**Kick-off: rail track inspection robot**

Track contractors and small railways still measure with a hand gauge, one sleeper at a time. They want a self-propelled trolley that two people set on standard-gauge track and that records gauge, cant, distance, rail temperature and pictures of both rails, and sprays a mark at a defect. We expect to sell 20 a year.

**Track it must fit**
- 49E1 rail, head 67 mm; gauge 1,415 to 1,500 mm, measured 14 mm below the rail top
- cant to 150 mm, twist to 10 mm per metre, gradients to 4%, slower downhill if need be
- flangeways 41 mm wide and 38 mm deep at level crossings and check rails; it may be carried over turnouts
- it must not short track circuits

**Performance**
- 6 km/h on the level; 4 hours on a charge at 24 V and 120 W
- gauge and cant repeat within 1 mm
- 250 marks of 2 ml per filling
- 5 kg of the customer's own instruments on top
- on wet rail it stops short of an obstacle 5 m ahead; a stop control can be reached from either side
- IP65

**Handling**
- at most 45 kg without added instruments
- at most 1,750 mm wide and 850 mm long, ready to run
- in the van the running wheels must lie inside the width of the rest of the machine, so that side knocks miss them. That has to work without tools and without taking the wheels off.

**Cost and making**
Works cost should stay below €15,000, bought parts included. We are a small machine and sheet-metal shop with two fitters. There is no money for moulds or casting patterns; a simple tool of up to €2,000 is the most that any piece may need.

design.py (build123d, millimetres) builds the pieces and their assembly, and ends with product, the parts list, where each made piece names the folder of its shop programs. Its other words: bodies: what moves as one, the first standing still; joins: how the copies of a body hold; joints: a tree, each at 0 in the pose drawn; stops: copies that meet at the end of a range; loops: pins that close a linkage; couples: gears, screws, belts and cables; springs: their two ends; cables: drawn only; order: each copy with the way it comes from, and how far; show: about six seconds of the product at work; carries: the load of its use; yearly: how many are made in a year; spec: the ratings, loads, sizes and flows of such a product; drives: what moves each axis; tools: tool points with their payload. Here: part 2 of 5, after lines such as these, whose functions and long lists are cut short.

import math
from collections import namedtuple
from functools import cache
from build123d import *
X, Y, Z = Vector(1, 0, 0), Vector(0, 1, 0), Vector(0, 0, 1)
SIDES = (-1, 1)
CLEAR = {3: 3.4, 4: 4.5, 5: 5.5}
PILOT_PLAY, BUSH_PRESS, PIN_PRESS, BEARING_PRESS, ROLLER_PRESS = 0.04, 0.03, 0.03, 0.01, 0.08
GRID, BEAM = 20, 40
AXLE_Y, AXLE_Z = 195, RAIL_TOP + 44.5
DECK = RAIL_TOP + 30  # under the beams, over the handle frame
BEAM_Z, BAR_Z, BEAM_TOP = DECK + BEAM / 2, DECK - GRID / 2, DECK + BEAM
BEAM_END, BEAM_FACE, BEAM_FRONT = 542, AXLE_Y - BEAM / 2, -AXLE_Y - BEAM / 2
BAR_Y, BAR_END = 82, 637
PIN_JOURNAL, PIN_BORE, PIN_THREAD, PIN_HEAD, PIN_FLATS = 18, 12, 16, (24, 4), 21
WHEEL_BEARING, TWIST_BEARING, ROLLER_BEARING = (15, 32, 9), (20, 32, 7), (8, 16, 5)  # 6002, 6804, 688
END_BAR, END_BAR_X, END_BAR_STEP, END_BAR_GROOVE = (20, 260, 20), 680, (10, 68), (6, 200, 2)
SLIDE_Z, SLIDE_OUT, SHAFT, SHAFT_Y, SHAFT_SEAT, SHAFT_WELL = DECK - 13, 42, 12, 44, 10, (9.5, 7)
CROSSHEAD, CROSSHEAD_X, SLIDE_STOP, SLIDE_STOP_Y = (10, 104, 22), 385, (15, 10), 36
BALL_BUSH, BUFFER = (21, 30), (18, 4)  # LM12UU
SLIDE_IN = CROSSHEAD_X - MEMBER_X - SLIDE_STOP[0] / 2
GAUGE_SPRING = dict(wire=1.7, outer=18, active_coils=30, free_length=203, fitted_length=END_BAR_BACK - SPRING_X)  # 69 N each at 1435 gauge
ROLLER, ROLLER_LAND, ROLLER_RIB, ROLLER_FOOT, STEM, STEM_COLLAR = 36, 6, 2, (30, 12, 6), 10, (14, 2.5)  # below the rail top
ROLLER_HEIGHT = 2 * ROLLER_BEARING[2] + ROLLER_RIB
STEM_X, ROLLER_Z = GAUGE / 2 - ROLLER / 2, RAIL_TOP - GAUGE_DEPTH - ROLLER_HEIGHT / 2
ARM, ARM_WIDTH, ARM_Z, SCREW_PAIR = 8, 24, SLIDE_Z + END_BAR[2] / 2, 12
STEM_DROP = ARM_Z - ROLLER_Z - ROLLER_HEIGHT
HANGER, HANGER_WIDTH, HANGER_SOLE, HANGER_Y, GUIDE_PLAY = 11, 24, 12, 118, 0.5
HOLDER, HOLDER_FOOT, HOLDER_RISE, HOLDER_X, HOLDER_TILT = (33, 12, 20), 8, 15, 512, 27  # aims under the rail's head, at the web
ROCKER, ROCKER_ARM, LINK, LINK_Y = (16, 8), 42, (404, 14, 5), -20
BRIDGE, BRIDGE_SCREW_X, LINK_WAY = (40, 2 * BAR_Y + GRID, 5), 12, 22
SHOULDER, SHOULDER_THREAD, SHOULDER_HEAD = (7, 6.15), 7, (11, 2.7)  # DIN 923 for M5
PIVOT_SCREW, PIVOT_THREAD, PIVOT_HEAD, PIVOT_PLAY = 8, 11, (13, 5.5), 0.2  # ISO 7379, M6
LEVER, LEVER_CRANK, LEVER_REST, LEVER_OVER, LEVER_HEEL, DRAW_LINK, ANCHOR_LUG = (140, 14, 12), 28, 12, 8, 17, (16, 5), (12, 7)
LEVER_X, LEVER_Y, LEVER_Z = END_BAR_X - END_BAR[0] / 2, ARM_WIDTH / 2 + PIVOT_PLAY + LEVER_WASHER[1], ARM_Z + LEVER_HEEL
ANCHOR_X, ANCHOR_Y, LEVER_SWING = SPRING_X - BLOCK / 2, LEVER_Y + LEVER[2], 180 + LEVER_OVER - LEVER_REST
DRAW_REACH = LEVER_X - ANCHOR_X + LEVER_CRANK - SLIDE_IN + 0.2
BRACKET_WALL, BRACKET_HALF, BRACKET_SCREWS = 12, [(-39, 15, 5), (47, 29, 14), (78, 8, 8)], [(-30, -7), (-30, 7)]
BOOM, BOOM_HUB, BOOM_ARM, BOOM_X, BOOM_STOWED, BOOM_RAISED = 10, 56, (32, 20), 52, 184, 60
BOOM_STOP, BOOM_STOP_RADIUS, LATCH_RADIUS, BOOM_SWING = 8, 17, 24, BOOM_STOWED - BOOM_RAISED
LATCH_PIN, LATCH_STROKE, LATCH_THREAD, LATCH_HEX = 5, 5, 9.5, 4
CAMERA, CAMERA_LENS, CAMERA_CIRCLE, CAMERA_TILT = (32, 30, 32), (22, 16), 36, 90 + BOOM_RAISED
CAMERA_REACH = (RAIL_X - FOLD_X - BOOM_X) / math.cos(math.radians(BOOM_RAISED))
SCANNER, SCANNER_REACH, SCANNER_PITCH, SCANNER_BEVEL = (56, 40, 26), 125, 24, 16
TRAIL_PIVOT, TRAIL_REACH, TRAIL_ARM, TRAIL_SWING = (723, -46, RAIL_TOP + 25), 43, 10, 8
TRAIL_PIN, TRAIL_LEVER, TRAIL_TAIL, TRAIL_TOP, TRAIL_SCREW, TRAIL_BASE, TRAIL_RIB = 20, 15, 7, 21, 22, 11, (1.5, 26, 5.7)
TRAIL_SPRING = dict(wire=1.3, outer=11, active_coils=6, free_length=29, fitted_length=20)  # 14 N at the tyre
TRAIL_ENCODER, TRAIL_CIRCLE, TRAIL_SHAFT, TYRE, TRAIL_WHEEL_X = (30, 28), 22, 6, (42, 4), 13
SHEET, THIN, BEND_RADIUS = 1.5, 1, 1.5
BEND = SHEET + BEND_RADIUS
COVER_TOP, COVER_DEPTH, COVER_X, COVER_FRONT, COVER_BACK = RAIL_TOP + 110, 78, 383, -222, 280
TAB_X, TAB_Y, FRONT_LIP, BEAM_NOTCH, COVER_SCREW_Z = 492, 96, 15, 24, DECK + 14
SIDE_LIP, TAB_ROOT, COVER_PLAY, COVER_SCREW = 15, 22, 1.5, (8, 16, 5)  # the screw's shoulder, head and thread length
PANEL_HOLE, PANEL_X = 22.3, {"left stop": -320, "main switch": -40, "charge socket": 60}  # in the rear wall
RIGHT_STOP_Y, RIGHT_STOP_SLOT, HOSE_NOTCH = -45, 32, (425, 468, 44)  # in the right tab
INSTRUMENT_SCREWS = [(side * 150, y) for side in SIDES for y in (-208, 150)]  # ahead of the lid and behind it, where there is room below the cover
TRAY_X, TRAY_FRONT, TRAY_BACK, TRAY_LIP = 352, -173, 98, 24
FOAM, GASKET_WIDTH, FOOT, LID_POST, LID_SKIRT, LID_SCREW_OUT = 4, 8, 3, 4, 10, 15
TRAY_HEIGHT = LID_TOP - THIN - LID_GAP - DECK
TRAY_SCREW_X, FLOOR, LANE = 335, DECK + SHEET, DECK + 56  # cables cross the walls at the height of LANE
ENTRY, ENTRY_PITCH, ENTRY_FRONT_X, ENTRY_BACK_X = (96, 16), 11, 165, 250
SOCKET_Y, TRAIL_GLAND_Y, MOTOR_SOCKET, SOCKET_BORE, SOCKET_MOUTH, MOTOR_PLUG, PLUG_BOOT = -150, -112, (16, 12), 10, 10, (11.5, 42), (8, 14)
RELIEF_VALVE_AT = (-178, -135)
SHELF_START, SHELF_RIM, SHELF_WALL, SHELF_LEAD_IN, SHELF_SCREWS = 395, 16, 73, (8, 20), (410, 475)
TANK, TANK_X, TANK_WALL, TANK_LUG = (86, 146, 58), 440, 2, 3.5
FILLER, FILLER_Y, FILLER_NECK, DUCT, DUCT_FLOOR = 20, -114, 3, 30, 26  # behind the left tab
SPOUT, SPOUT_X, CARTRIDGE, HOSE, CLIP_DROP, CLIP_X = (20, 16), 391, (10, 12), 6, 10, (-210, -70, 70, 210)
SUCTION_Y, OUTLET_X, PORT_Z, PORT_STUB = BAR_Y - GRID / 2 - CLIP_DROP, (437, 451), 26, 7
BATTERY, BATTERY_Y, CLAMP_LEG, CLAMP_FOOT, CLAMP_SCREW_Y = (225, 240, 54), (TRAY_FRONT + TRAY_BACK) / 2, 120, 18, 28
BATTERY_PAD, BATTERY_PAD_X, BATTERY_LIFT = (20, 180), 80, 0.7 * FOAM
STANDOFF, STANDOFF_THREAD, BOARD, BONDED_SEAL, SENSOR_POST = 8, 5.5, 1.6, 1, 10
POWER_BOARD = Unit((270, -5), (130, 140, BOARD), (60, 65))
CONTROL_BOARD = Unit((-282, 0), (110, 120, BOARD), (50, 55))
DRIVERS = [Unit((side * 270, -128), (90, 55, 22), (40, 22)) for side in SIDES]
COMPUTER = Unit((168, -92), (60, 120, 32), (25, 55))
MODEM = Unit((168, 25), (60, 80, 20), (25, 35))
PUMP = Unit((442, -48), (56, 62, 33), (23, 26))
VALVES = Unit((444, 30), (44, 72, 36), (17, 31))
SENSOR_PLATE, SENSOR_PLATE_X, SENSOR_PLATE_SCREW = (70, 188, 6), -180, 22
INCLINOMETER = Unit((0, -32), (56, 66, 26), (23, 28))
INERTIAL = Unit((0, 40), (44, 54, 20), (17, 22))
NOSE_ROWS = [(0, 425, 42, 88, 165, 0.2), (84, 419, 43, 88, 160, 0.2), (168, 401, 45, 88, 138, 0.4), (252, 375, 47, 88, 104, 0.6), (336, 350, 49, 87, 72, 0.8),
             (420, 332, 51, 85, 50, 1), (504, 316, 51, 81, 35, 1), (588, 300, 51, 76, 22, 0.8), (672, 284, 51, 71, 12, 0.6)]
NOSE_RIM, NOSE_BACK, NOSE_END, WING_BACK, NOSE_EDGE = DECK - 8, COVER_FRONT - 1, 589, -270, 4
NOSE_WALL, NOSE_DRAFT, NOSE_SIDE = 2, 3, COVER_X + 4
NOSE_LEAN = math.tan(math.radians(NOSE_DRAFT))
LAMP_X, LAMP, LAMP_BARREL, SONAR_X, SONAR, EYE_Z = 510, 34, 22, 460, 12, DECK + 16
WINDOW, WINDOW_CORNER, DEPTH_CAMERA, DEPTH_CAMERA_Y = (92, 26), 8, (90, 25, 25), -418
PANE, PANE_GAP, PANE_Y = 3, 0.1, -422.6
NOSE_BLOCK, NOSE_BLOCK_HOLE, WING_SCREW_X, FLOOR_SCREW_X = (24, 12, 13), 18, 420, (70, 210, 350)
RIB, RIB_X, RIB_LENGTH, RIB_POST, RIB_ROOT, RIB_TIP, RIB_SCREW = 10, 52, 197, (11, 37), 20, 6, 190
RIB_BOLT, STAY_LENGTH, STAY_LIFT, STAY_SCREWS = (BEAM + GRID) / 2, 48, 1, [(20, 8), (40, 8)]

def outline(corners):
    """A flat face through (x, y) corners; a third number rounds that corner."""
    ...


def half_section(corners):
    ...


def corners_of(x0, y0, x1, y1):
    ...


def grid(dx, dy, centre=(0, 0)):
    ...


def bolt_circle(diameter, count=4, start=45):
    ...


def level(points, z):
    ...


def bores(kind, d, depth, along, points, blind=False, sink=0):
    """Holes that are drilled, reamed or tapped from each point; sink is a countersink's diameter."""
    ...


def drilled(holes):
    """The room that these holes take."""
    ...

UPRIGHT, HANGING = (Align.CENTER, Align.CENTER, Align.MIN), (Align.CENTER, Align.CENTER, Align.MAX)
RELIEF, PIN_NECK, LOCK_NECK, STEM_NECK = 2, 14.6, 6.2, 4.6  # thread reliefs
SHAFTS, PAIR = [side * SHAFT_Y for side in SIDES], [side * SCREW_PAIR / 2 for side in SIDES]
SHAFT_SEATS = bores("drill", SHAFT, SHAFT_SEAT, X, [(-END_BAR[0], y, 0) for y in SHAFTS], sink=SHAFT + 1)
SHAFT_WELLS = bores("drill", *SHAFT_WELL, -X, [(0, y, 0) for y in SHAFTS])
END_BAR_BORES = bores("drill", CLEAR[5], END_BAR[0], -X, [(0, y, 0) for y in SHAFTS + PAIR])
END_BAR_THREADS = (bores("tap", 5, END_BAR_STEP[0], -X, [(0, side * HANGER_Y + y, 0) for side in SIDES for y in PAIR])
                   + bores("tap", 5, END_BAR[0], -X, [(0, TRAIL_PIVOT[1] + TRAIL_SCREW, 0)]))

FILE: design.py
def make_end_bar():
    """Its ends are set back, so that 20 mm stay open to the handle bars when it is drawn in. The groove takes the distance gear's rib."""
    (thick, length, height), (thin, step), (groove, groove_length, groove_depth) = END_BAR, END_BAR_STEP, END_BAR_GROOVE
    half = [(0, length / 2), (-thin, length / 2, 2), (-thin, step, 6.5), (-thick, step, 2)]
    with BuildPart() as bar:
        extrude(outline(half + [(x, -y, *radius) for x, y, *radius in half[::-1]]), height / 2, both=True)
        with BuildSketch(Plane.YZ):
            SlotOverall(groove_length, groove)
        extrude(amount=-groove_depth, mode=Mode.SUBTRACT)
        add(drilled(SHAFT_SEATS + SHAFT_WELLS + END_BAR_BORES + END_BAR_THREADS), mode=Mode.SUBTRACT)
    return bar.part


STEM_REACH, ARM_UNDER, ARM_PIVOT = STEM_X - END_BAR_X, ARM_Z - SLIDE_Z, (LEVER_X - END_BAR_X, LEVER_Z - SLIDE_Z)
ARM_OUTLINE = [(0, -ARM_UNDER), (ARM, -ARM_UNDER), (ARM, ARM_UNDER, 4.5), (STEM_REACH + 9, ARM_UNDER), (STEM_REACH + 9, ARM_UNDER + ARM, 2), (ARM, ARM_UNDER + ARM, 4.5),
               (-2, ARM_PIVOT[1] + ARM, 6), (-END_BAR[0], ARM_PIVOT[1] + ARM, 8), (-END_BAR[0], ARM_UNDER), (0, ARM_UNDER)]
ARM_BORES = (bores("drill", 6.5, ARM_WIDTH, -Y, [(-2.2, ARM_WIDTH / 2, ARM_UNDER - 2.2)])
             + bores("ream", PIVOT_SCREW, ARM_WIDTH, -Y, [(ARM_PIVOT[0], ARM_WIDTH / 2, ARM_PIVOT[1])], sink=PIVOT_SCREW + 0.8))
ARM_HOLES = bores("tap", 5, ARM, X, [(0, y, 0) for y in PAIR]) + bores("ream", 6, ARM, -Z, [(STEM_REACH, 0, ARM_UNDER + ARM)])


def make_slide_arm():
    """Sits on the end bar's corner and carries the measuring roller's stem; on the right slide the draw lever turns in its eye."""
    with BuildPart() as arm:
        extrude(Plane.XZ * outline(ARM_OUTLINE), ARM_WIDTH / 2, both=True)
        add(drilled(ARM_BORES + ARM_HOLES), mode=Mode.SUBTRACT)
    return arm.part


STEM_FOOT, STEM_SHANK, STEM_TOP = -STEM_DROP - ROLLER_HEIGHT + 0.1, ARM - 3, ARM + 8
STEM_THREAD = bores("tap", 4, 9.5, Z, [(0, 0, STEM_FOOT)], blind=True)


def make_roller_stem():
    seat, shank, collar, under = ROLLER_BEARING[0] / 2 - 0.01, 2.99, STEM_COLLAR[0] / 2, -STEM_COLLAR[1]
    with BuildPart() as stem:
        revolve(half_section([(0, STEM_FOOT), (seat, STEM_FOOT, 0.4), (seat, -STEM_DROP), (STEM / 2, -STEM_DROP), (STEM / 2, under), (collar, under, 0.3),
                              (collar, 0, 0.3), (shank, 0), (shank, STEM_SHANK), (STEM_NECK / 2, STEM_SHANK), (STEM_NECK / 2, STEM_SHANK + RELIEF), (3, STEM_SHANK + RELIEF),
                              (3, STEM_TOP, 0.7), (0, STEM_TOP)]), Axis.Z)
        add(drilled(STEM_THREAD), mode=Mode.SUBTRACT)
    return stem.part


ROLLER_EYE = 13.5


def make_gauge_roller():
    """Its land runs on the gauge face, 14 below the rail top; the rib between its bearings keeps it there when the acetal is warm."""
    rim, seat, rib, edge = ROLLER / 2, (ROLLER_BEARING[1] - ROLLER_PRESS) / 2, ROLLER_BEARING[2], (ROLLER_HEIGHT - ROLLER_LAND) / 2
    with BuildPart() as roller:
        revolve(half_section([(seat, 0, 0.5), (rim, 0, edge), (rim, ROLLER_HEIGHT, edge), (seat, ROLLER_HEIGHT, 0.5),
                              (seat, rib + ROLLER_RIB), (ROLLER_EYE / 2, rib + ROLLER_RIB), (ROLLER_EYE / 2, rib), (seat, rib)]), Axis.Z)
    return roller.part


FOOT_WELL = PIVOT_HEAD[0] + 0.5


def make_foot():
    """Its boss bears on the guide roller's inner ring, and its cone leads past the rail's corner."""
    (diameter, height, web), eye, boss = ROLLER_FOOT, (PIVOT_SCREW + 0.1) / 2, 5.25
    with BuildPart() as foot:
        revolve(half_section([(eye, 0), (eye, -web), (FOOT_WELL / 2, -web), (FOOT_WELL / 2, -height), (diameter / 2, -height, 4), (diameter / 2, -1, 0.5),
                              (boss, -1), (boss, 0)]), Axis.Z)
    return foot.part


def coil(spring):
    with BuildPart() as tube:
        with BuildSketch():
            Circle(spring["outer"] / 2)
            Circle(spring["outer"] / 2 - spring["wire"], mode=Mode.SUBTRACT)
        extrude(amount=spring["fitted_length"])
    return tube.part


def make_gauge_spring():
    return coil(GAUGE_SPRING)


def make_slide_buffer():
    with BuildPart() as buffer:
        with BuildSketch():
            Circle(BUFFER[0] / 2)
            Circle(SHAFT / 2 - 0.15, mode=Mode.SUBTRACT)
        extrude(amount=BUFFER[1])
    return buffer.part


GUIDE_REACH, HANGER_UNDER = STEM_REACH - GUIDE_PLAY, ROLLER_Z + ROLLER_HEIGHT + ROLLER_RIB - SLIDE_Z
HANGER_HOLES = bores("drill", CLEAR[5], HANGER, -X, [(HANGER, y, 0) for y in PAIR]) + bores("tap", 6, HANGER_SOLE, Z, [(GUIDE_REACH, 0, HANGER_UNDER)])


def make_hanger():
    """Carries a guide roller and a foot under its toe."""
    toe, instep = GUIDE_REACH + 8, HANGER_UNDER + HANGER_SOLE
    with BuildPart() as hanger:
        extrude(Plane.XZ * outline([(0, HANGER_UNDER), (toe, HANGER_UNDER), (toe, instep, 3), (HANGER, instep, 4.5), (HANGER, ARM_UNDER, 2), (0, ARM_UNDER)]),
                HANGER_WIDTH / 2, both=True)
        add(drilled(HANGER_HOLES), mode=Mode.SUBTRACT)
    return hanger.part


HOLDER_HOLES = bores("drill", CLEAR[5], HOLDER[2], -Z, [(0, 0, HOLDER[2])]) + bores("tap", 12, HOLDER[1], -Y, [(HOLDER_RISE, HOLDER[1] / 2, HOLDER[2] / 2)])


def make_sensor_holder():
    """Is clamped to a handle bar's side and aims a thermometer or a nozzle, from above the frame's underside."""
    with BuildPart() as holder:
        with Locations((-HOLDER_FOOT, 0, 0)):
            Box(*HOLDER, align=(Align.MIN, Align.CENTER, Align.MIN))
        add(drilled(HOLDER_HOLES), mode=Mode.SUBTRACT)
    return holder.part


# ---------------------------------------------------------------- centring gear

ROCKER_HOLES = bores("tap", 5, ROCKER[1], -Z, [(k * ROCKER_ARM, 0, ROCKER[1]) for k in (-1, 0, 1)])
LINK_HOLES = bores("ream", SHOULDER[0], LINK[2], -Z, [(x, 0, LINK[2]) for x in (0, LINK[0])])
BRIDGE_HOLES = bores("drill", CLEAR[5], BRIDGE[2], Z, level(grid(BRIDGE_SCREW_X, BAR_Y), 0), sink=11.2) + bores("ream", SHOULDER[0], BRIDGE[2], Z, [(0, 0, 0)])
LINK_PIN = Vector(CROSSHEAD_X + CROSSHEAD[0] / 2, LINK_Y)


def rocker_angle(out):
    """Of the rocker's arm from the x axis, with both slides so far out."""
    pin = LINK_PIN + X * out
    opening = math.acos((pin.length ** 2 + ROCKER_ARM ** 2 - LINK[0] ** 2) / (2 * pin.length * ROCKER_ARM))
    return math.degrees(math.atan2(pin.Y, pin.X) - opening)


def make_rocker():
    with BuildPart() as rocker:
        with BuildSketch():
            SlotCenterToCenter(2 * ROCKER_ARM, ROCKER[0])
        extrude(amount=ROCKER[1])
        add(drilled(ROCKER_HOLES), mode=Mode.SUBTRACT)
    return rocker.part


def make_link():
    length, width, thick = LINK
    with BuildPart() as link:
        with BuildSketch():
            with Locations((length / 2, 0)):
                SlotCenterToCenter(length, width)
        extrude(amount=thick)
        add(drilled(LINK_HOLES), mode=Mode.SUBTRACT)
    return link.part


def make_rocker_bridge():
    """Spans the handle bars and carries the rocker's pivot."""
    with BuildPart() as bridge:
        with BuildSketch():
            RectangleRounded(*BRIDGE[:2], 3)
        extrude(amount=BRIDGE[2])
        add(drilled(BRIDGE_HOLES), mode=Mode.SUBTRACT)
    return bridge.part


LEVER_HOLES = bores("tap", 6, LEVER[2], Z, [(0, 0, 0)]) + bores("tap", 5, LEVER[2], Z, [(LEVER_CRANK, 0, 0)])
DRAW_LINK_HOLES = bores("ream", SHOULDER[0], DRAW_LINK[1], -Z, [(0, 0, DRAW_LINK[1])])


def make_draw_lever():
    """At each end of its swing a heel rests on the end bar."""
    def heel(angle, *reaches):
        return [tuple(Vector(reach, -LEVER_HEEL).rotate(Axis.Z, -angle))[:2] for reach in reaches]

    length, width, thick = LEVER
    grip = [(LEVER_CRANK + width, -width / 2, 30), (length, -width / 2, 6), (length, width / 2, 6), (LEVER_CRANK + width, width / 2, 30)]
    with BuildPart() as lever:
        extrude(outline([(-9, -9, 8), *heel(LEVER_REST, 3, 10), *grip, *heel(180 + LEVER_OVER, -10, -3), (-9, 9, 8)]), thick, dir=Z)
        add(drilled(LEVER_HOLES), mode=Mode.SUBTRACT)
    return lever.part


def make_draw_link():
    """The lever's pin pulls at the slot's far end; with the lever laid back it runs free over the slides' whole stroke."""
    (width, thick), slot = DRAW_LINK, SHOULDER[0] + 0.2
    near = LEVER_X - ANCHOR_X - LEVER_CRANK - SLIDE_IN
    with BuildPart() as link:
        with BuildSketch():
            with Locations((DRAW_REACH / 2, 0)):
                SlotCenterToCenter(DRAW_REACH, width)
            with Locations(((near + DRAW_REACH) / 2, 0)):
                SlotCenterToCenter(DRAW_REACH - near, slot, mode=Mode.SUBTRACT)
        extrude(amount=thick)
        add(drilled(DRAW_LINK_HOLES), mode=Mode.SUBTRACT)
    return link.part


# ---------------------------------------------------------------- distance wheel

TRAIL_WING, TRAIL_SPRING_X, TRAIL_SPIGOT, TRAIL_PLATE = TRAIL_TAIL + TRAIL_SPRING["fitted_length"], 6, (3.5, 4), 12
TRAIL_BRACKET_HOLES, PIVOT_INSERT = bores("ream", 4 - PIN_PRESS, TRAIL_PLATE, -X, [(0, -TRAIL_PIN, 0)]), (7, 12)


def make_trail_bracket():
    """Its rib lies in the end bar's groove and one thumb screw holds it: the distance gear comes off before the corners are folded."""
    back, low, end = END_BAR_X - TRAIL_PIVOT[0], SLIDE_Z - TRAIL_PIVOT[2], TRAIL_SCREW + 10
    with BuildPart() as bracket:
        extrude(Plane.YZ.offset(back) * outline([(-10, low - 10, 2), (end, low - 10, 2), (end, low + 10, 2), (-10, low + 10, 2)]), TRAIL_BASE, dir=X)
        extrude(Plane.YZ * outline([(-10, low - 10, 2), (10, low - 10, 2), (10, 9, 2), (-10, 9, 2)]), back, dir=X)
        with Locations((back, -10, low)):
            Box(*TRAIL_RIB, align=(Align.MAX, Align.MIN, Align.CENTER))
        plate = [(-TRAIL_PIN - 6.5, -7, 3), (0, -7), (0, 4), (TRAIL_WING + 8, 4, 3), (TRAIL_WING + 8, TRAIL_TOP, 3), (0, TRAIL_TOP, 8), (-TRAIL_PIN - 6.5, 7, 3)]
        extrude(Plane.YZ * outline(plate), -TRAIL_PLATE, dir=X)
        extrude(Plane.YZ * outline([(TRAIL_WING, 8), (TRAIL_WING + 8, 8), (TRAIL_WING + 8, TRAIL_TOP, 3), (TRAIL_WING, TRAIL_TOP)]), TRAIL_ARM + 2, dir=X)
        with BuildSketch(Plane((TRAIL_SPRING_X, TRAIL_WING, TRAIL_LEVER), z_dir=-Y)):
            Circle(TRAIL_SPIGOT[0])
        extrude(amount=TRAIL_SPIGOT[1])
        add(drilled(TRAIL_BRACKET_HOLES + bores("drill", PIVOT_INSERT[0], PIVOT_INSERT[1] + 2, -X, [(0, 0, 0)])
                    + bores("drill", CLEAR[5], TRAIL_BASE, X, [(back, TRAIL_SCREW, low)])), mode=Mode.SUBTRACT)
    return bracket.part


TRAIL_ENCODER_HOLES = bolt_circle(TRAIL_CIRCLE, 3, 0)


def make_trail_arm():
    """A bell crank: the spring on its tail presses the wheel on the rail, the wide hole round the stop pin ends its swing."""
    play = 2 * TRAIL_PIN * math.sin(math.radians(TRAIL_SWING))
    with BuildPart() as arm:
        with BuildSketch(Plane.YZ):
            add(outline([(-TRAIL_REACH, -10), (TRAIL_TAIL, -10, 6), (TRAIL_TAIL, TRAIL_TOP, 2), (-TRAIL_TAIL, TRAIL_TOP, 3), (-TRAIL_TAIL - 6, 10, 6), (-TRAIL_REACH, 10)]))
            Circle(4.1, mode=Mode.SUBTRACT)
            with Locations((-TRAIL_PIN, 0)):
                Circle(2 + play / 2, mode=Mode.SUBTRACT)
            with Locations((-TRAIL_REACH, 0)):
                Circle(TRAIL_ENCODER[0] / 2 + 0.5)
                Circle(6.1, mode=Mode.SUBTRACT)
                with Locations(*TRAIL_ENCODER_HOLES):
                    Circle(CLEAR[3] / 2, mode=Mode.SUBTRACT)
        extrude(amount=TRAIL_ARM)
        with BuildSketch(Plane((TRAIL_SPRING_X, TRAIL_TAIL, TRAIL_LEVER), z_dir=Y)):
            Circle(TRAIL_SPIGOT[0])
        extrude(amount=TRAIL_SPIGOT[1])
    return arm.part


TYRE_ROOT = TYRE[0] + 1
TRAIL_WHEEL_HOLES, TYRE_GROOVE = bores("tap", 4, 6, -X, [(8, 0, 15)]), (3.2, 6.8)


def make_distance_wheel():
    """The groove stretches the tyre by 2% and pinches it by 10%, so that it can't creep."""
    root, bore, (start, end) = TYRE_ROOT / 2, TRAIL_SHAFT / 2, TYRE_GROOVE
    with BuildPart() as wheel:
        revolve(half_section([(bore, 0), (root + 2, 0, 0.3), (root + 2, start), (root, start), (root, end), (root + 2, end), (root + 2, 10, 0.3),
                              (8, 10), (8, 20, 0.5), (bore, 20)]), Axis.Z)
        add(drilled(TRAIL_WHEEL_HOLES), mode=Mode.SUBTRACT)
    return wheel.part


def make_trail_spring():
    return coil(TRAIL_SPRING)


# ---------------------------------------------------------------- sheet metal

# A flange rises toward +z from the edge start-end of a base that lies on z = 0, to the left of that edge.
# height is measured outside; lip turns outward again at the top; ears widen the wall, and wings the lip, to close a corner.
Flange = namedtuple("Flange", "start end height lip ears wings", defaults=(0, (0, 0), 0))
EAR = BEND_RADIUS - 0.1


def flange_plane(flange):
    """x points out of the base, y up, z along the edge, backward from its end."""
    along = (Vector(flange.end) - Vector(flange.start)).normalized()
    return Plane(flange.end, x_dir=along.cross(Z), z_dir=-along)


def folded(base, flanges, thick=SHEET):
    bend = thick + BEND_RADIUS
    with BuildPart() as sheet:
        extrude(outline(base), thick, dir=Z)
        for flange in flanges:
            plane, length = flange_plane(flange), math.dist(flange.start, flange.end)
            top = flange.height - bend * bool(flange.lip)
            with BuildSketch(plane):
                with Locations((0, bend)):
                    Circle(bend)
                    Circle(BEND_RADIUS, mode=Mode.SUBTRACT)
                Rectangle(bend, bend, align=Align.MIN, mode=Mode.INTERSECT)
                if flange.lip:
                    with Locations((bend + BEND_RADIUS, top)):
                        Circle(bend)
                        Circle(BEND_RADIUS, mode=Mode.SUBTRACT)
                        Rectangle(2 * bend, 2 * bend, align=(Align.MIN, Align.CENTER), mode=Mode.SUBTRACT)
                        Rectangle(2 * bend, bend, align=(Align.CENTER, Align.MAX), mode=Mode.SUBTRACT)
            extrude(amount=length)
            with BuildSketch(plane.offset(-flange.ears[1])):
                with Locations((BEND_RADIUS, bend)):
                    Rectangle(thick, top - bend, align=Align.MIN)
            extrude(amount=length + sum(flange.ears))
            if flange.lip:
                with BuildSketch(plane.offset(-flange.wings)):
                    with Locations((bend + BEND_RADIUS, top + BEND_RADIUS)):
                        Rectangle(flange.lip - bend, thick, align=Align.MIN)
                extrude(amount=length + 2 * flange.wings)
    return sheet.part


def pierced(d, along, points):
    """Holes through the sheet, from points on either face."""
    return bores("drill", d, 2 * SHEET, along, [Vector(point) - along * (SHEET / 2) for point in points])


# The cover is drawn as it lies on the brake, top down: its x runs against the robot's.
COVER_SIDE, TAB_END, TAB_SIDE = COVER_X - BEND, TAB_X - BEND, TAB_Y - BEND
COVER_AHEAD, COVER_BEHIND, SIDE_WALL = COVER_FRONT + BEND, COVER_BACK - BEND, TAB_Y + COVER_DEPTH
COVER_HALF = [(COVER_SIDE, COVER_AHEAD), (COVER_SIDE, -TAB_SIDE), (TAB_END, -TAB_SIDE), (TAB_END, TAB_SIDE), (COVER_SIDE, TAB_SIDE), (COVER_SIDE, COVER_BEHIND)]
TAB_START, LIP_START = COVER_X + SIDE_LIP + 1, TAB_Y + 2  # a tab's wall and the side lip meet without a mitre, so that each clears the other's die
COVER_RIGHT = [Flange((TAB_START, -TAB_SIDE), (TAB_END, -TAB_SIDE), COVER_DEPTH),
               Flange((TAB_END, TAB_SIDE), (TAB_START, TAB_SIDE), COVER_DEPTH),
               Flange((TAB_END, -TAB_SIDE), (TAB_END, TAB_SIDE), COVER_DEPTH),
               Flange((COVER_SIDE, COVER_AHEAD), (COVER_SIDE, -LIP_START), COVER_TOP - BEAM_TOP - 2, ears=(EAR, 0)),
               Flange((COVER_SIDE, LIP_START), (COVER_SIDE, COVER_BEHIND), COVER_DEPTH, ears=(0, EAR))]
COVER_FLANGES = [*COVER_RIGHT, *[Flange((-f.end[0], f.end[1]), (-f.start[0], f.start[1]), f.height, ears=f.ears[::-1]) for f in COVER_RIGHT],
                 Flange((-COVER_SIDE, COVER_AHEAD), (COVER_SIDE, COVER_AHEAD), FRONT_LIP, ears=(EAR, EAR)),
                 Flange((COVER_SIDE, COVER_BEHIND), (-COVER_SIDE, COVER_BEHIND), COVER_DEPTH, ears=(EAR, EAR))]


def make_cover():
    """It rests on rubber feet, stands clear of the shelves and is held by a thumb screw in the end of each tab, whose corners are left open.
    Filler, hoses and the right stop button come out through notches that are open below, so it lifts straight off.
    Four nuts in its top take the straps that hold the customer's instruments."""
    hose_start, hose_end, hose_height = HOSE_NOTCH
    lip_cut = corners_of(LIP_START, SIDE_LIP, SIDE_WALL, COVER_DEPTH)
    root_cut = [(TAB_START, SIDE_LIP), (COVER_X + TAB_ROOT, COVER_DEPTH), (TAB_START, COVER_DEPTH)]
    with BuildPart() as cover:
        add(folded(COVER_HALF + [(-x, y) for x, y in COVER_HALF[::-1]], COVER_FLANGES))
        for side in SIDES:
            extrude(Plane.YZ * outline([(side * y, z) for y, z in lip_cut]), COVER_X, both=True, mode=Mode.SUBTRACT)
            extrude(Plane.XZ * outline([(side * x, z) for x, z in root_cut]), TAB_Y, both=True, mode=Mode.SUBTRACT)
        with Locations((0, SIDE_WALL, BEAM_NOTCH)):
            Box(2 * COVER_X, AXLE_Y + BEAM / 2 + 4 - SIDE_WALL, COVER_DEPTH, align=(Align.CENTER, Align.MIN, Align.MIN), mode=Mode.SUBTRACT)
        with Locations((TANK_X, TAB_Y, COVER_TOP - FLOOR - TANK[2] - 2)):
            Box(DUCT + 3, 2 * BEND, COVER_DEPTH, align=UPRIGHT, mode=Mode.SUBTRACT)
        with Locations((-hose_end, TAB_Y, COVER_TOP - DECK - hose_height)):
            Box(hose_end - hose_start, 2 * BEND, COVER_DEPTH, align=(Align.MIN, Align.CENTER, Align.MIN), mode=Mode.SUBTRACT)
        with BuildSketch(Plane.YZ.offset(-TAB_X)):
            with Locations((RIGHT_STOP_Y, COVER_TOP - LANE + COVER_DEPTH / 2)):
                SlotCenterToCenter(COVER_DEPTH, RIGHT_STOP_SLOT, rotation=90)
        extrude(amount=SHEET, mode=Mode.SUBTRACT)
        holes = pierced(PANEL_HOLE, -Y, [(-x, COVER_BACK, COVER_TOP - LANE) for x in PANEL_X.values()]) + pierced(CLINCH_HOLE, Z, level(INSTRUMENT_SCREWS, 0))
        for side in SIDES:
            holes += pierced(COVER_SCREW[0] + 1.5, X * -side, [(side * TAB_X, 0, COVER_TOP - COVER_SCREW_Z)])
        add(drilled(holes), mode=Mode.SUBTRACT)
    return cover.part


def unit_holes(*units):
    return [point for unit in units for point in grid(*unit.holes, unit.at)]


def round_tray(grow):
    """Corners of a rectangle so far outside the tray's walls."""
    return corners_of(-TRAY_X - grow, TRAY_FRONT - grow, TRAY_X + grow, TRAY_BACK + grow)


TRAY_BASE = round_tray(-BEND)
TRAY_FLANGES = [Flange(TRAY_BASE[k], TRAY_BASE[(k + 1) % 4], TRAY_HEIGHT, TRAY_LIP, (EAR, EAR), BEND + EAR if k % 2 else TRAY_LIP + BEND_RADIUS) for k in (1, 3, 0, 2)]
LID_SCREWS = ([(k * (TRAY_X - 7) / 3, y) for y in (TRAY_FRONT - LID_SCREW_OUT, TRAY_BACK + LID_SCREW_OUT) for k in (-3, -1, 1, 3)]
              + [(side * (TRAY_X + LID_SCREW_OUT), BATTERY_Y) for side in SIDES])
TRAY_SCREWS, PLATE_SCREWS = grid(TRAY_SCREW_X, BAR_Y), grid(SENSOR_PLATE_SCREW, BAR_Y, (SENSOR_PLATE_X, 0))
CLAMP_X, CLAMP_Y = BATTERY[0] / 2 + 0.5 + SHEET, BATTERY[1] / 2 + 0.5 + SHEET
CLAMP_SCREW_X = CLAMP_X + CLAMP_FOOT - 7.5
CLAMP_SCREWS = grid(CLAMP_SCREW_X, CLAMP_SCREW_Y, (0, BATTERY_Y))
TRAY_UNITS = (POWER_BOARD, CONTROL_BOARD, *DRIVERS, COMPUTER, MODEM)
ENTRIES = {"left": ((-TRAY_X, 0), -X), "right": ((TRAY_X, 0), X), "front": ((ENTRY_FRONT_X, TRAY_FRONT), -Y), "back": ((ENTRY_BACK_X, TRAY_BACK), Y)}
STANDOFF_HOLE, CLINCH_HOLE, STUD_HOLE, LID_POST_HOLE = 4.2, 5.4, 4, 7.1


def make_tray():
    """A membrane breather in the left wall evens out the pressure and lets damp out; a relief valve in the floor blows off a venting cell's gas downward.
    The four corners are welded shut, from the floor to the edge of the lip, and dressed flat; the weld metal is left out"""
    with BuildPart() as tray:
        add(folded(TRAY_BASE, TRAY_FLANGES))
        holes = (pierced(CLEAR[5], Z, level(TRAY_SCREWS + PLATE_SCREWS, 0)) + pierced(STUD_HOLE, Z, level(CLAMP_SCREWS, 0))
                 + pierced(STANDOFF_HOLE, Z, level(unit_holes(*TRAY_UNITS), 0)) + pierced(LID_POST_HOLE, -Z, level(LID_SCREWS, TRAY_HEIGHT)))
        for side in SIDES:
            holes += pierced(MOTOR_SOCKET[0] + 0.2, X * -side, [(side * TRAY_X, SOCKET_Y, LANE - DECK)])
            holes += pierced(12.2, X * -side, [(side * TRAY_X, TRAIL_GLAND_Y, LANE - DECK)])
        add(drilled(holes + pierced(PANEL_HOLE, Z, [(*RELIEF_VALVE_AT, 0)])), mode=Mode.SUBTRACT)
        for at, out in ENTRIES.values():
            with BuildSketch(Plane((*at, LANE - DECK), x_dir=Z.cross(out), z_dir=out)):
                RectangleRounded(*ENTRY, 5)
            extrude(amount=-SHEET, mode=Mode.SUBTRACT)
    return tray.part


def make_gasket():
    with BuildPart() as gasket:
        for grow, radius, mode in ((BEND_RADIUS + GASKET_WIDTH, 1 + GASKET_WIDTH, Mode.ADD), (BEND_RADIUS, 1, Mode.SUBTRACT)):
            extrude(outline([(*corner, radius) for corner in round_tray(grow)]), FOAM, dir=Z, mode=mode)
    return gasket.part


LID_BASE = round_tray(TRAY_LIP - SHEET + 1 - BEND_RADIUS)
LID_FLANGES = [Flange(LID_BASE[k], LID_BASE[(k + 1) % 4], LID_SKIRT, ears=(EAR, EAR)) for k in (1, 3, 0, 2)]


def make_lid():
    """Shuts the tray under the cover; drawn top down. Its skirt stiffens the edge between the screws, which stand outside the gasket."""
    with BuildPart() as lid:
        add(folded(LID_BASE, LID_FLANGES, THIN))
        add(drilled(pierced(CLEAR[4], Z, level(LID_SCREWS, 0))), mode=Mode.SUBTRACT)
    return lid.part


def make_battery_pad():
    with BuildPart() as pad:
        with BuildSketch():
            RectangleRounded(*BATTERY_PAD, 4)
        extrude(amount=FOAM)
    return pad.part


SHELF_END, SHELF_SIDE = TAB_X - SHEET - COVER_PLAY, TAB_Y - SHEET - COVER_PLAY
SHELF_BASE = corners_of(SHELF_START, BEND - SHELF_SIDE, SHELF_END - BEND, SHELF_SIDE - BEND)
SHELF_FLANGES = [Flange(*SHELF_BASE[1:3], SHELF_WALL, ears=(BEND, BEND)), Flange(*SHELF_BASE[:2], SHELF_RIM), Flange(*SHELF_BASE[2:], SHELF_RIM)]
SHELF_HOLES = [(x, side * BAR_Y) for x in SHELF_SCREWS for side in SIDES]


def make_shelf():
    """Carries the tank or the pump under a side tab. Its end wall holds the cover's nut and the right stop button, and its cut corners lead the cover on."""
    across, down = SHELF_LEAD_IN
    with BuildPart() as shelf:
        add(folded(SHELF_BASE, SHELF_FLANGES))
        for side in SIDES:
            corner = [(side * SHELF_SIDE, SHELF_WALL - down), (side * SHELF_SIDE, SHELF_WALL), (side * (SHELF_SIDE - across), SHELF_WALL)]
            extrude(Plane.YZ.offset(SHELF_END) * outline(corner), SHEET, dir=-X, mode=Mode.SUBTRACT)
        with Locations((SPOUT_X, SUCTION_Y, 0)):
            Box(SPOUT[0] + 1, SPOUT[1] + 2, SHEET, align=(Align.MIN, Align.CENTER, Align.MIN), mode=Mode.SUBTRACT)
        holes = pierced(CLEAR[5], Z, level(SHELF_HOLES, 0)) + pierced(STANDOFF_HOLE, Z, level(unit_holes(PUMP, VALVES), 0))
        holes += pierced(CLINCH_HOLE, -X, [(SHELF_END, 0, COVER_SCREW_Z - DECK)]) + pierced(PANEL_HOLE, -X, [(SHELF_END, RIGHT_STOP_Y, LANE - DECK)])
        add(drilled(holes), mode=Mode.SUBTRACT)
    return shelf.part


CLAMP_HEIGHT = BATTERY_LIFT + BATTERY[2] + SHEET
CLAMP_FLANGES = [*[Flange((-side * CLAMP_LEG / 2, -side * (CLAMP_Y - BEND)), (side * CLAMP_LEG / 2, -side * (CLAMP_Y - BEND)), 14) for side in SIDES],
                 *[Flange((side * (CLAMP_X - BEND), -side * 40), (side * (CLAMP_X - BEND), side * 40), CLAMP_HEIGHT, CLAMP_FOOT) for side in SIDES]]


def make_battery_clamp():
    """Drawn top down: a cross with two legs, and two lips that locate the pack. It presses the pack onto its foam pads."""
    half = [(CLAMP_LEG / 2, BEND - CLAMP_Y), (CLAMP_LEG / 2, -40, 10), (CLAMP_X - BEND, -40), (CLAMP_X - BEND, 40), (CLAMP_LEG / 2, 40, 10), (CLAMP_LEG / 2, CLAMP_Y - BEND)]
    with BuildPart() as clamp:
        add(folded(half + [(-x, -y, *radius) for x, y, *radius in half], CLAMP_FLANGES))
        with BuildSketch():
            RectangleRounded(CLAMP_LEG - 40, BATTERY[1] - 60, 10)
        extrude(amount=SHEET, mode=Mode.SUBTRACT)
        add(drilled(pierced(CLEAR[4], -Z, level(grid(CLAMP_SCREW_X, CLAMP_SCREW_Y), CLAMP_HEIGHT))), mode=Mode.SUBTRACT)
    return clamp.part


def polar(radius, angle, centre=0):
    return centre + radius * math.cos(math.radians(angle)), radius * math.sin(math.radians(angle))


LATCH_SEATS = [polar(LATCH_RADIUS, 180 + side * BOOM_SWING / 2, BOOM_X) for side in SIDES]
BRACKET_HOLES = (bores("drill", CLEAR[5], BRACKET_WALL, -Z, level(BRACKET_SCREWS, BRACKET_WALL), sink=11.2)
                 + bores("tap", 6, BRACKET_WALL, -Z, [(BOOM_X, 0, BRACKET_WALL)])
                 + bores("ream", BOOM_STOP - PIN_PRESS, BRACKET_WALL, -Z, [(BOOM_X + BOOM_STOP_RADIUS, 0, BRACKET_WALL)], sink=BOOM_STOP + 0.6)
                 + bores("drill", LATCH_PIN + 0.1, BRACKET_WALL, -Z, level(LATCH_SEATS, BRACKET_WALL), sink=LATCH_PIN + 1)
                 + bores("drill", PIN_HEAD[0] + 1, BRACKET_WALL, -Z, [(0, 0, BRACKET_WALL)]))

def make_sensor_bracket():
    """Lies on the stop cheek, round the pivot pin's head, and carries the boom's pivot, its stop pin and a hole for the latch at each end of the swing."""
    with BuildPart() as bracket:
        extrude(outline(BRACKET_HALF + [(x, -y, radius) for x, y, radius in BRACKET_HALF[::-1]]), BRACKET_WALL, dir=Z)
        add(drilled(BRACKET_HOLES), mode=Mode.SUBTRACT)
    return bracket.part


# On the boom, x runs from its pivot to the camera.
LATCH_AT = polar(LATCH_RADIUS, 180 + BOOM_SWING / 2 - BOOM_STOWED)
CAMERA_SCREWS = [polar(side * CAMERA_CIRCLE / 2, -45 - CAMERA_TILT, CAMERA_REACH) for side in SIDES]
SCANNER_SCREWS = [(SCANNER_REACH + side * SCANNER_PITCH / 2, 0) for side in SIDES]
BOOM_HOLES = (bores("ream", PIVOT_SCREW, BOOM, -Z, [(0, 0, BOOM)]) + bores("tap", 8, BOOM, -Z, [(*LATCH_AT, BOOM)])
              + bores("tap", 3, BOOM, -Z, level(CAMERA_SCREWS + SCANNER_SCREWS, BOOM)))


def make_camera_boom():
    """Stowed or raised, its weight lays an end of the arc slot on the stop pin, and the latch keeps it there."""
    play, (root, tip), length = 0.3, BOOM_ARM, CAMERA_REACH + CAMERA_CIRCLE / 2 + 6
    slack = math.degrees(play / BOOM_STOP_RADIUS)
    with BuildPart() as boom:
        with BuildSketch():
            add(outline([(0, -root / 2), (length, -tip / 2, 5), (length, tip / 2, 5), (0, root / 2)]))
            Circle(BOOM_HUB / 2)
            with Locations(LATCH_AT):
                Circle(8)
            SlotArc(Edge.make_circle(BOOM_STOP_RADIUS, start_angle=360 - BOOM_STOWED + slack, end_angle=360 - BOOM_RAISED - slack), BOOM_STOP + 2 * play, mode=Mode.SUBTRACT)
        extrude(amount=BOOM)
        add(drilled(BOOM_HOLES), mode=Mode.SUBTRACT)
    return boom.part


SENSOR_PLATE_HOLES = (bores("drill", CLEAR[5], SENSOR_PLATE[2], -Z, level(grid(SENSOR_PLATE_SCREW, BAR_Y), SENSOR_PLATE[2]))
                      + bores("tap", 3, SENSOR_PLATE[2], -Z, level(unit_holes(INCLINOMETER, INERTIAL), SENSOR_PLATE[2])))


def make_sensor_plate():
    with BuildPart() as plate:
        with BuildSketch():
            RectangleRounded(*SENSOR_PLATE[:2], 5)
        extrude(amount=SENSOR_PLATE[2])
        add(drilled(SENSOR_PLATE_HOLES), mode=Mode.SUBTRACT)
    return plate.part


def make_tank():
    """0.65 litres of marking fluid, 300 marks of 2 ml. It is filled with the cover on, through a duct that comes out behind the left tab;
    the filler is its highest point. The spout reaches down through the shelf and holds a push-in cartridge."""
    (width, length, height), drop = TANK, FLOOR - BAR_Z
    mouth, down_pipe = (SPOUT_X, SUCTION_Y, -drop), SPOUT[0] - 5
    with BuildPart() as tank:
        with Locations(*level(SHELF_HOLES, 0)):
            Box(16, 16, TANK_LUG, align=UPRIGHT)
        with Locations(*[(x, 0, 0) for x in SHELF_SCREWS]):
            Box(16, 2 * BAR_Y, TANK_LUG, align=UPRIGHT)
        for wall, mode in ((0, Mode.ADD), (TANK_WALL, Mode.SUBTRACT)):
            with BuildSketch(Plane((TANK_X, 0, wall))):
                RectangleRounded(width - 2 * wall, length - 2 * wall, 4 - wall)
            extrude(amount=height - 2 * wall, mode=mode)
            with BuildSketch(Plane((TANK_X, FILLER_Y / 2, DUCT_FLOOR + wall))):
                SlotCenterToCenter(-FILLER_Y, DUCT - 2 * wall, rotation=90)
            extrude(amount=height - DUCT_FLOOR - 2 * wall, mode=mode)
        with Locations((TANK_X, FILLER_Y, height)):
            Cylinder(FILLER / 2 + 3, FILLER_NECK, align=UPRIGHT)
        with Locations((SPOUT_X, SUCTION_Y, 0)):
            Box(*SPOUT, drop + SPOUT[1] / 2, align=(Align.MIN, Align.CENTER, Align.MAX))
        add(drilled(bores("drill", FILLER, FILLER_NECK + TANK_WALL, -Z, [(TANK_X, FILLER_Y, height + FILLER_NECK)], sink=FILLER + 2)
                    + bores("drill", 5, drop + TANK_WALL + 3, -Z, [(SPOUT_X + down_pipe, SUCTION_Y, TANK_WALL)]) + bores("drill", 4, down_pipe, X, [mouth])
                    + bores("drill", *CARTRIDGE, X, [mouth], sink=CARTRIDGE[0] + 1) + bores("drill", CLEAR[5], TANK_LUG, Z, level(SHELF_HOLES, 0))), mode=Mode.SUBTRACT)
    return tank.part


def circuit_board(unit):
    with BuildPart() as board:
        with BuildSketch():
            Rectangle(*unit.size[:2])
            with Locations(*grid(*unit.holes)):
                Circle(1.6, mode=Mode.SUBTRACT)
        extrude(amount=BOARD)
    return board.part


def make_power_board():
    return circuit_board(POWER_BOARD)


def make_controller_board():
    return circuit_board(CONTROL_BOARD)


# ---------------------------------------------------------------- nose

def inset(points, wall):
    """All but the last of these points, moved to the left of their line by a wall's thickness."""
    points = [Vector(point) for point in points]
    lefts = [Z.cross(after - here).normalized() for here, after in zip(points, points[1:])]
    return [point + (before + after) * (wall / (1 + before.dot(after))) for point, before, after in zip(points, lefts[:1] + lefts, lefts)]


def in_armpit(box):
    """An upright edge where a wing meets the nose's side."""
    return box.size.Z > 50 and math.dist((abs(box.center().X), box.center().Y), (COVER_X, WING_BACK)) < 15


@cache
def nose_body(wall=0, below=0, behind=0):
    """The nose's skin, or the room inside it, carried on below the rim and behind the back."""
    with BuildPart() as body:
        for x, reach, crease, top, run, cove in [(-row[0], *row[1:]) for row in NOSE_ROWS[:0:-1]] + NOSE_ROWS:
            shoulder = [(0.55 * run - reach, top), ((0.2 + 0.3 * cove) * run - reach, crease + (0.6 - 0.3 * cove) * (top - crease))]
            start, *shoulder, edge = inset([(run - reach, top), *shoulder, (-reach, crease), (-reach - crease * NOSE_LEAN, 0)], wall)
            back = NOSE_BACK + behind
            with BuildSketch(Plane.YZ.offset(x)):
                with BuildLine():
                    Polyline(edge, (edge.X - (edge.Y + below) * NOSE_LEAN, -below), (back, -below), (back, start.Y), start)
                    Bezier(start, *shoulder, edge)
                make_face()
        loft()
        for z in (-below - 1, 100):
            lean = z * NOSE_LEAN + wall
            half = [(NOSE_END - lean, -450), (NOSE_END - lean, WING_BACK - lean), (NOSE_SIDE - lean, WING_BACK - lean), (NOSE_SIDE - lean, -150)]
            with BuildSketch(Plane.XY.offset(z)):
                Polygon(*half, *[(-x, y) for x, y in half[::-1]], align=None)
        loft(ruled=True, mode=Mode.INTERSECT)
        fillet([edge for edge in body.edges() if in_armpit(edge.bounding_box())], NOSE_EDGE + wall)
        boxes = [(edge, edge.bounding_box()) for edge in body.edges() if not in_armpit(edge.bounding_box())]
        fillet([edge for edge, box in boxes if box.max.Z > 1 - below and box.min.Y < NOSE_BACK - 1 and max(box.min.X, -box.max.X) > COVER_X - 12], NOSE_EDGE - wall)
    return body.part


def nose_front(x, z):
    """Point and outward normal of the front band, in the nose's coordinates; it runs straight along the wings."""
    (x0, reach0, crease, *_), (x1, reach1, *_) = NOSE_ROWS[5], NOSE_ROWS[7]
    sweep = (reach0 - reach1) / (x1 - x0)
    point = Vector(x, -reach0 + sweep * (abs(x) - x0) - (crease - z) * NOSE_LEAN, z)
    return point, Vector(math.copysign(sweep, x), -1, NOSE_LEAN).normalized()


NOSE_SCREW_Z = DECK - NOSE_RIM + NOSE_BLOCK[2] / 2
NOSE_SCREWS = [seat for side in SIDES for lean in [NOSE_SCREW_Z * NOSE_LEAN] for seat in (
    (Vector(side * (NOSE_END - lean), WING_BACK - 15, NOSE_SCREW_Z), Vector(side, 0, NOSE_LEAN).normalized()),
    (Vector(side * WING_SCREW_X, WING_BACK - lean, NOSE_SCREW_Z), Vector(0, 1, NOSE_LEAN).normalized()))]
STAY_Z = DECK + RIB_BOLT - NOSE_RIM
STAY_X = NOSE_SIDE - NOSE_WALL - STAY_Z * NOSE_LEAN - RIB / 2 * math.hypot(1, NOSE_LEAN)
STAY_BOLTS = [Plane((side * STAY_X, BEAM_FRONT, STAY_Z), x_dir=-Y, z_dir=(-1, 0, -side * NOSE_LEAN)) for side in SIDES]  # each leans with its wall
STAY_SCREW_SEATS = [(plane.from_local_coords((x, y - RIB_BOLT, -side * (RIB / 2 + NOSE_WALL))), plane.z_dir * -side)
                    for plane, side in zip(STAY_BOLTS, SIDES) for x, y in STAY_SCREWS]
LAMP_SEATS, SONAR_SEATS = ([nose_front(side * x, EYE_Z - NOSE_RIM) for side in SIDES] for x in (LAMP_X, SONAR_X))
NOSE_HOLES = [bore for d, seats in ((LAMP_BARREL + 0.3, LAMP_SEATS), (SONAR + 0.3, SONAR_SEATS), (CLEAR[4], NOSE_SCREWS + STAY_SCREW_SEATS))
              for point, out in seats for bore in bores("drill", d, NOSE_WALL + 2, -out, [point + out])]


def make_nose():
    with BuildPart() as nose:
        add(nose_body())
        add(nose_body(NOSE_WALL, 5, 5), mode=Mode.SUBTRACT)
        with BuildSketch(Plane.XZ.offset(-DEPTH_CAMERA_Y - 3)):
            with Locations((0, EYE_Z - NOSE_RIM)):
                RectangleRounded(*WINDOW, WINDOW_CORNER)
        extrude(amount=20, mode=Mode.SUBTRACT)
        add(drilled(NOSE_HOLES), mode=Mode.SUBTRACT)
    return nose.part


def make_window_pane():
    """Bonded into the nose's window all round, in front of the depth camera."""
    with BuildPart() as pane:
        with BuildSketch():
            RectangleRounded(WINDOW[0] - 2 * PANE_GAP, WINDOW[1] - 2 * PANE_GAP, WINDOW_CORNER - PANE_GAP)
        extrude(amount=PANE)
    return pane.part


def block_place(point, out):
    """A nose block stands on the floor with its leaning face against the wall."""
    foot = point - out * NOSE_WALL
    return Location(Plane((foot.X, foot.Y, DECK), x_dir=(out.X, out.Y, 0), z_dir=Z))


BLOCK_PLACES = [block_place(*seat) for seat in NOSE_SCREWS]
BLOCK_FEET = [(place * Pos(-NOSE_BLOCK_HOLE, 0, 0)).position for place in BLOCK_PLACES]
BLOCK_INSERT = Location(Plane((0, 0, NOSE_BLOCK[2] / 2 - NOSE_WALL * NOSE_LEAN), z_dir=(1, 0, NOSE_LEAN)))
INSERT_HOLE = 5


def make_nose_block():
    length, width, height = NOSE_BLOCK
    middle = BLOCK_INSERT.position.Z
    with BuildPart() as block:
        extrude(Plane.XZ * outline([(-length, 0), (middle * NOSE_LEAN, 0), ((middle - height) * NOSE_LEAN, height, 1), (-length, height, 3)]), width / 2, both=True)
        add(drilled(bores("drill", INSERT_HOLE, 8, -BLOCK_INSERT.z_axis.direction, [BLOCK_INSERT.position])
                    + bores("drill", INSERT_HOLE, 8, Z, [(-NOSE_BLOCK_HOLE, 0, 0)])), mode=Mode.SUBTRACT)
    return block.part


CAMERA_BACK, CAMERA_SCREW = DEPTH_CAMERA_Y + DEPTH_CAMERA[1], 22.5
FLOOR_SCREWS = [(side * x, -AXLE_Y - GRID / 2) for x in FLOOR_SCREW_X for side in SIDES]
MOUNT_SCREWS = [(side * RIB_X, BEAM_FRONT - RIB_SCREW) for side in SIDES]


def make_camera_mount():
    """Its two cheeks are bonded into the nose's tip and stand on the ribs."""
    eye, height, cheek = EYE_Z - DECK, 20, 12
    with BuildPart() as mount:
        with Locations(*[(x, 4, RIB_TIP) for x, _ in MOUNT_SCREWS]):
            Box(cheek, 50, height, align=(Align.CENTER, Align.MAX, Align.MIN))
        add(Pos(0, -CAMERA_BACK, NOSE_RIM - DECK) * nose_body(NOSE_WALL, 5, 5), mode=Mode.INTERSECT)
        with Locations((0, 0, RIB_TIP)):
            Box(2 * RIB_X + cheek, 4, height, align=(Align.CENTER, Align.MIN, Align.MIN))
        add(drilled(bores("drill", CLEAR[3], 4, Y, [(side * CAMERA_SCREW, 0, eye) for side in SIDES]) + bores("drill", 12, 4, Y, [(0, 0, eye)])
                    + bores("drill", INSERT_HOLE, 9, Z, [(x, y - CAMERA_BACK, RIB_TIP) for x, y in MOUNT_SCREWS])), mode=Mode.SUBTRACT)
    return mount.part


# Ribs and stays are cut from plate: x runs ahead of the front beam, y up.
RIB_HOLES = bores("drill", CLEAR[5], RIB_POST[0], X, [(0, RIB_BOLT, RIB / 2)]) + bores("drill", CLEAR[4], RIB_TIP, Y, [(RIB_SCREW, 0, RIB / 2)])
STAY_HOLES = bores("drill", CLEAR[5], RIB_POST[0], X, [(0, RIB_BOLT, RIB / 2)]) + bores("tap", 4, RIB, -Z, level(STAY_SCREWS, RIB))
RIB_BACK = [(RIB_POST[0], RIB_ROOT, 4), (*RIB_POST, 2), (0, RIB_POST[1])]
RIB_OUTLINE = [(0, 0), (RIB_LENGTH, 0), (RIB_LENGTH, RIB_TIP), (RIB_LENGTH - 30, RIB_TIP), *RIB_BACK]
STAY_OUTLINE = [(0, STAY_LIFT), (STAY_LENGTH, STAY_LIFT, 3), (STAY_LENGTH, RIB_ROOT, 3), *RIB_BACK]


def make_nose_rib():
    """Carries the nose's tip and the front of its floor."""
    with BuildPart() as rib:
        extrude(outline(RIB_OUTLINE), RIB, dir=Z)
        add(drilled(RIB_HOLES), mode=Mode.SUBTRACT)
    return rib.part


def make_nose_stay():
    """Carries the nose's side wall, at the root of a wing."""
    with BuildPart() as stay:
        extrude(outline(STAY_OUTLINE), RIB, dir=Z)
        add(drilled(STAY_HOLES), mode=Mode.SUBTRACT)
    return stay.part


def make_nose_floor():
    gap = NOSE_WALL + 2
    front = [(x, gap - 2 - reach) for x, reach, *_ in NOSE_ROWS[1:7]]
    half = [*front, (NOSE_END - gap, gap - 3 - NOSE_ROWS[7][1], 5), (NOSE_END - gap, WING_BACK - gap, 4), (COVER_X - 2, WING_BACK - gap, 10), (COVER_X - 2, -AXLE_Y, 4)]
    with BuildPart() as floor:
        extrude(outline([(0, gap - 2 - NOSE_ROWS[0][1]), *half, *[(-x, y, *radius) for x, y, *radius in half[::-1]]]), THIN, dir=Z)
        add(drilled(pierced(CLEAR[5], Z, level(FLOOR_SCREWS, 0)) + pierced(CLEAR[4], Z, level(MOUNT_SCREWS + [(p.X, p.Y) for p in BLOCK_FEET], 0))), mode=Mode.SUBTRACT)
    return floor.part


# ---------------------------------------------------------------- standard parts

CAP_HEAD, BUTTON_HEAD = {3: 5.5, 4: 7, 5: 8.5, 6: 10}, {3: 5.7, 4: 7.6, 5: 9.5}


@cache
def make_screw(name):
    """ISO 4762 cap, ISO 7380 button (-2: with a flange that spans a slot), ISO 10642 countersunk or ISO 4026 set screw."""
    standard, size = name.split()
    d, length = map(int, size[1:].split("x"))
    shank = [(0, -length), (d / 2, -length, d / 10)]
    if standard == "ISO4762":
        head, key = [(d / 2, 0), (CAP_HEAD[d] / 2, 0), (CAP_HEAD[d] / 2, d, d / 10), (0, d)], 0.8 * d
    elif standard == "ISO7380":
        rim = BUTTON_HEAD[d] / 2
        head, key = [(d / 2, 0), (rim, 0), (rim, 0.08 * d), (0.75 * rim, 0.36 * d), (0.42 * d, 0.55 * d), (0, 0.55 * d)], 0.6 * d
    elif standard == "ISO7380-2":
        head, key = [(d / 2, 0), (1.18 * d, 0), (1.18 * d, 0.2 * d, 0.3), (0.85 * d, 0.2 * d), (0.7 * d, 0.42 * d), (0.42 * d, 0.55 * d), (0, 0.55 * d)], 0.6 * d
    elif standard == "ISO10642":
        head, key = [(d / 2, -0.62 * d), (1.12 * d, 0), (0, 0)], 0.6 * d
    else:
        head, key = [(d / 2, 0), (0, 0)], 0.5 * d
    with BuildPart() as screw:
        revolve(half_section(shank + head), Axis.Z)
        with BuildSketch(Plane.XY.offset(head[-1][1])):
            RegularPolygon(key / 2, 6, major_radius=False)
        extrude(amount=-0.4 * d, mode=Mode.SUBTRACT)
    return screw.part


@cache
def make_ring(bore, outside, start, end):
    """A washer, seal, bush, standoff, insert or bearing ring."""
    with BuildPart() as ring:
        revolve(half_section([(bore / 2, start), (outside / 2, start), (outside / 2, end), (bore / 2, end)]), Axis.Z)
    return ring.part


def make_inner_ring(bearing):
    bore, outside, width = bearing
    return make_ring(bore, bore + 0.32 * (outside - bore), 0, width)


def make_outer_ring(bearing):
    bore, outside, width = bearing
    return make_ring(bore + 0.32 * (outside - bore) + 0.6, outside, 0, width)


@cache
def make_nut(thread, flats, height):
    with BuildPart() as nut:
        with BuildSketch():
            RegularPolygon(flats / 2, 6, major_radius=False)
            Circle(thread / 2, mode=Mode.SUBTRACT)
        extrude(amount=height)
    return nut.part


@cache
def make_stepped(*steps, bore=0):
    """A round part from (diameter, from, to) steps."""
    with BuildPart() as part:
        for d, start, end in steps:
            with Locations((0, 0, start)):
                Cylinder(d / 2, end - start, align=UPRIGHT)
        if bore:
            Hole(bore / 2, 200)
    return part.part


def make_shoulder_screw():
    (d, length), (head, height) = SHOULDER, SHOULDER_HEAD
    with BuildPart() as screw:
        add(make_stepped((5, -SHOULDER_THREAD, 0), (d - PILOT_PLAY, 0, length), (head, length, length + height)))
        with Locations((0, 0, length + height)):
            Box(head, 1.2, 1.3, align=HANGING, mode=Mode.SUBTRACT)
    return screw.part


def make_pivot_screw(length):
    return make_stepped((6, -PIVOT_THREAD, 0), (PIVOT_SCREW - PILOT_PLAY, 0, length), (PIVOT_HEAD[0], length, length + PIVOT_HEAD[1]))


def make_dowel(d, length):
    with BuildPart() as dowel:
        revolve(half_section([(0, 0), (d / 2, 0, d / 10), (d / 2, length, d / 10), (0, length)]), Axis.Z)
    return dowel.part


def in_slot(above):
    """Section of a part whose foot lies in a slot; z = 0 is the profile's face, and the slot runs along x."""
    half = [*above, (2.9, -1.8), (4.9, -1.8), (4.9, -3.6), (3.5, -5)]
    return Plane.YZ * outline(half + [(-y, z, *radius) for y, z, *radius in half[::-1]])


def make_slot_nut():
    with BuildPart() as nut:
        extrude(in_slot([(2.9, -0.8)]), 5, both=True)
        Hole(2.5)
    return nut.part
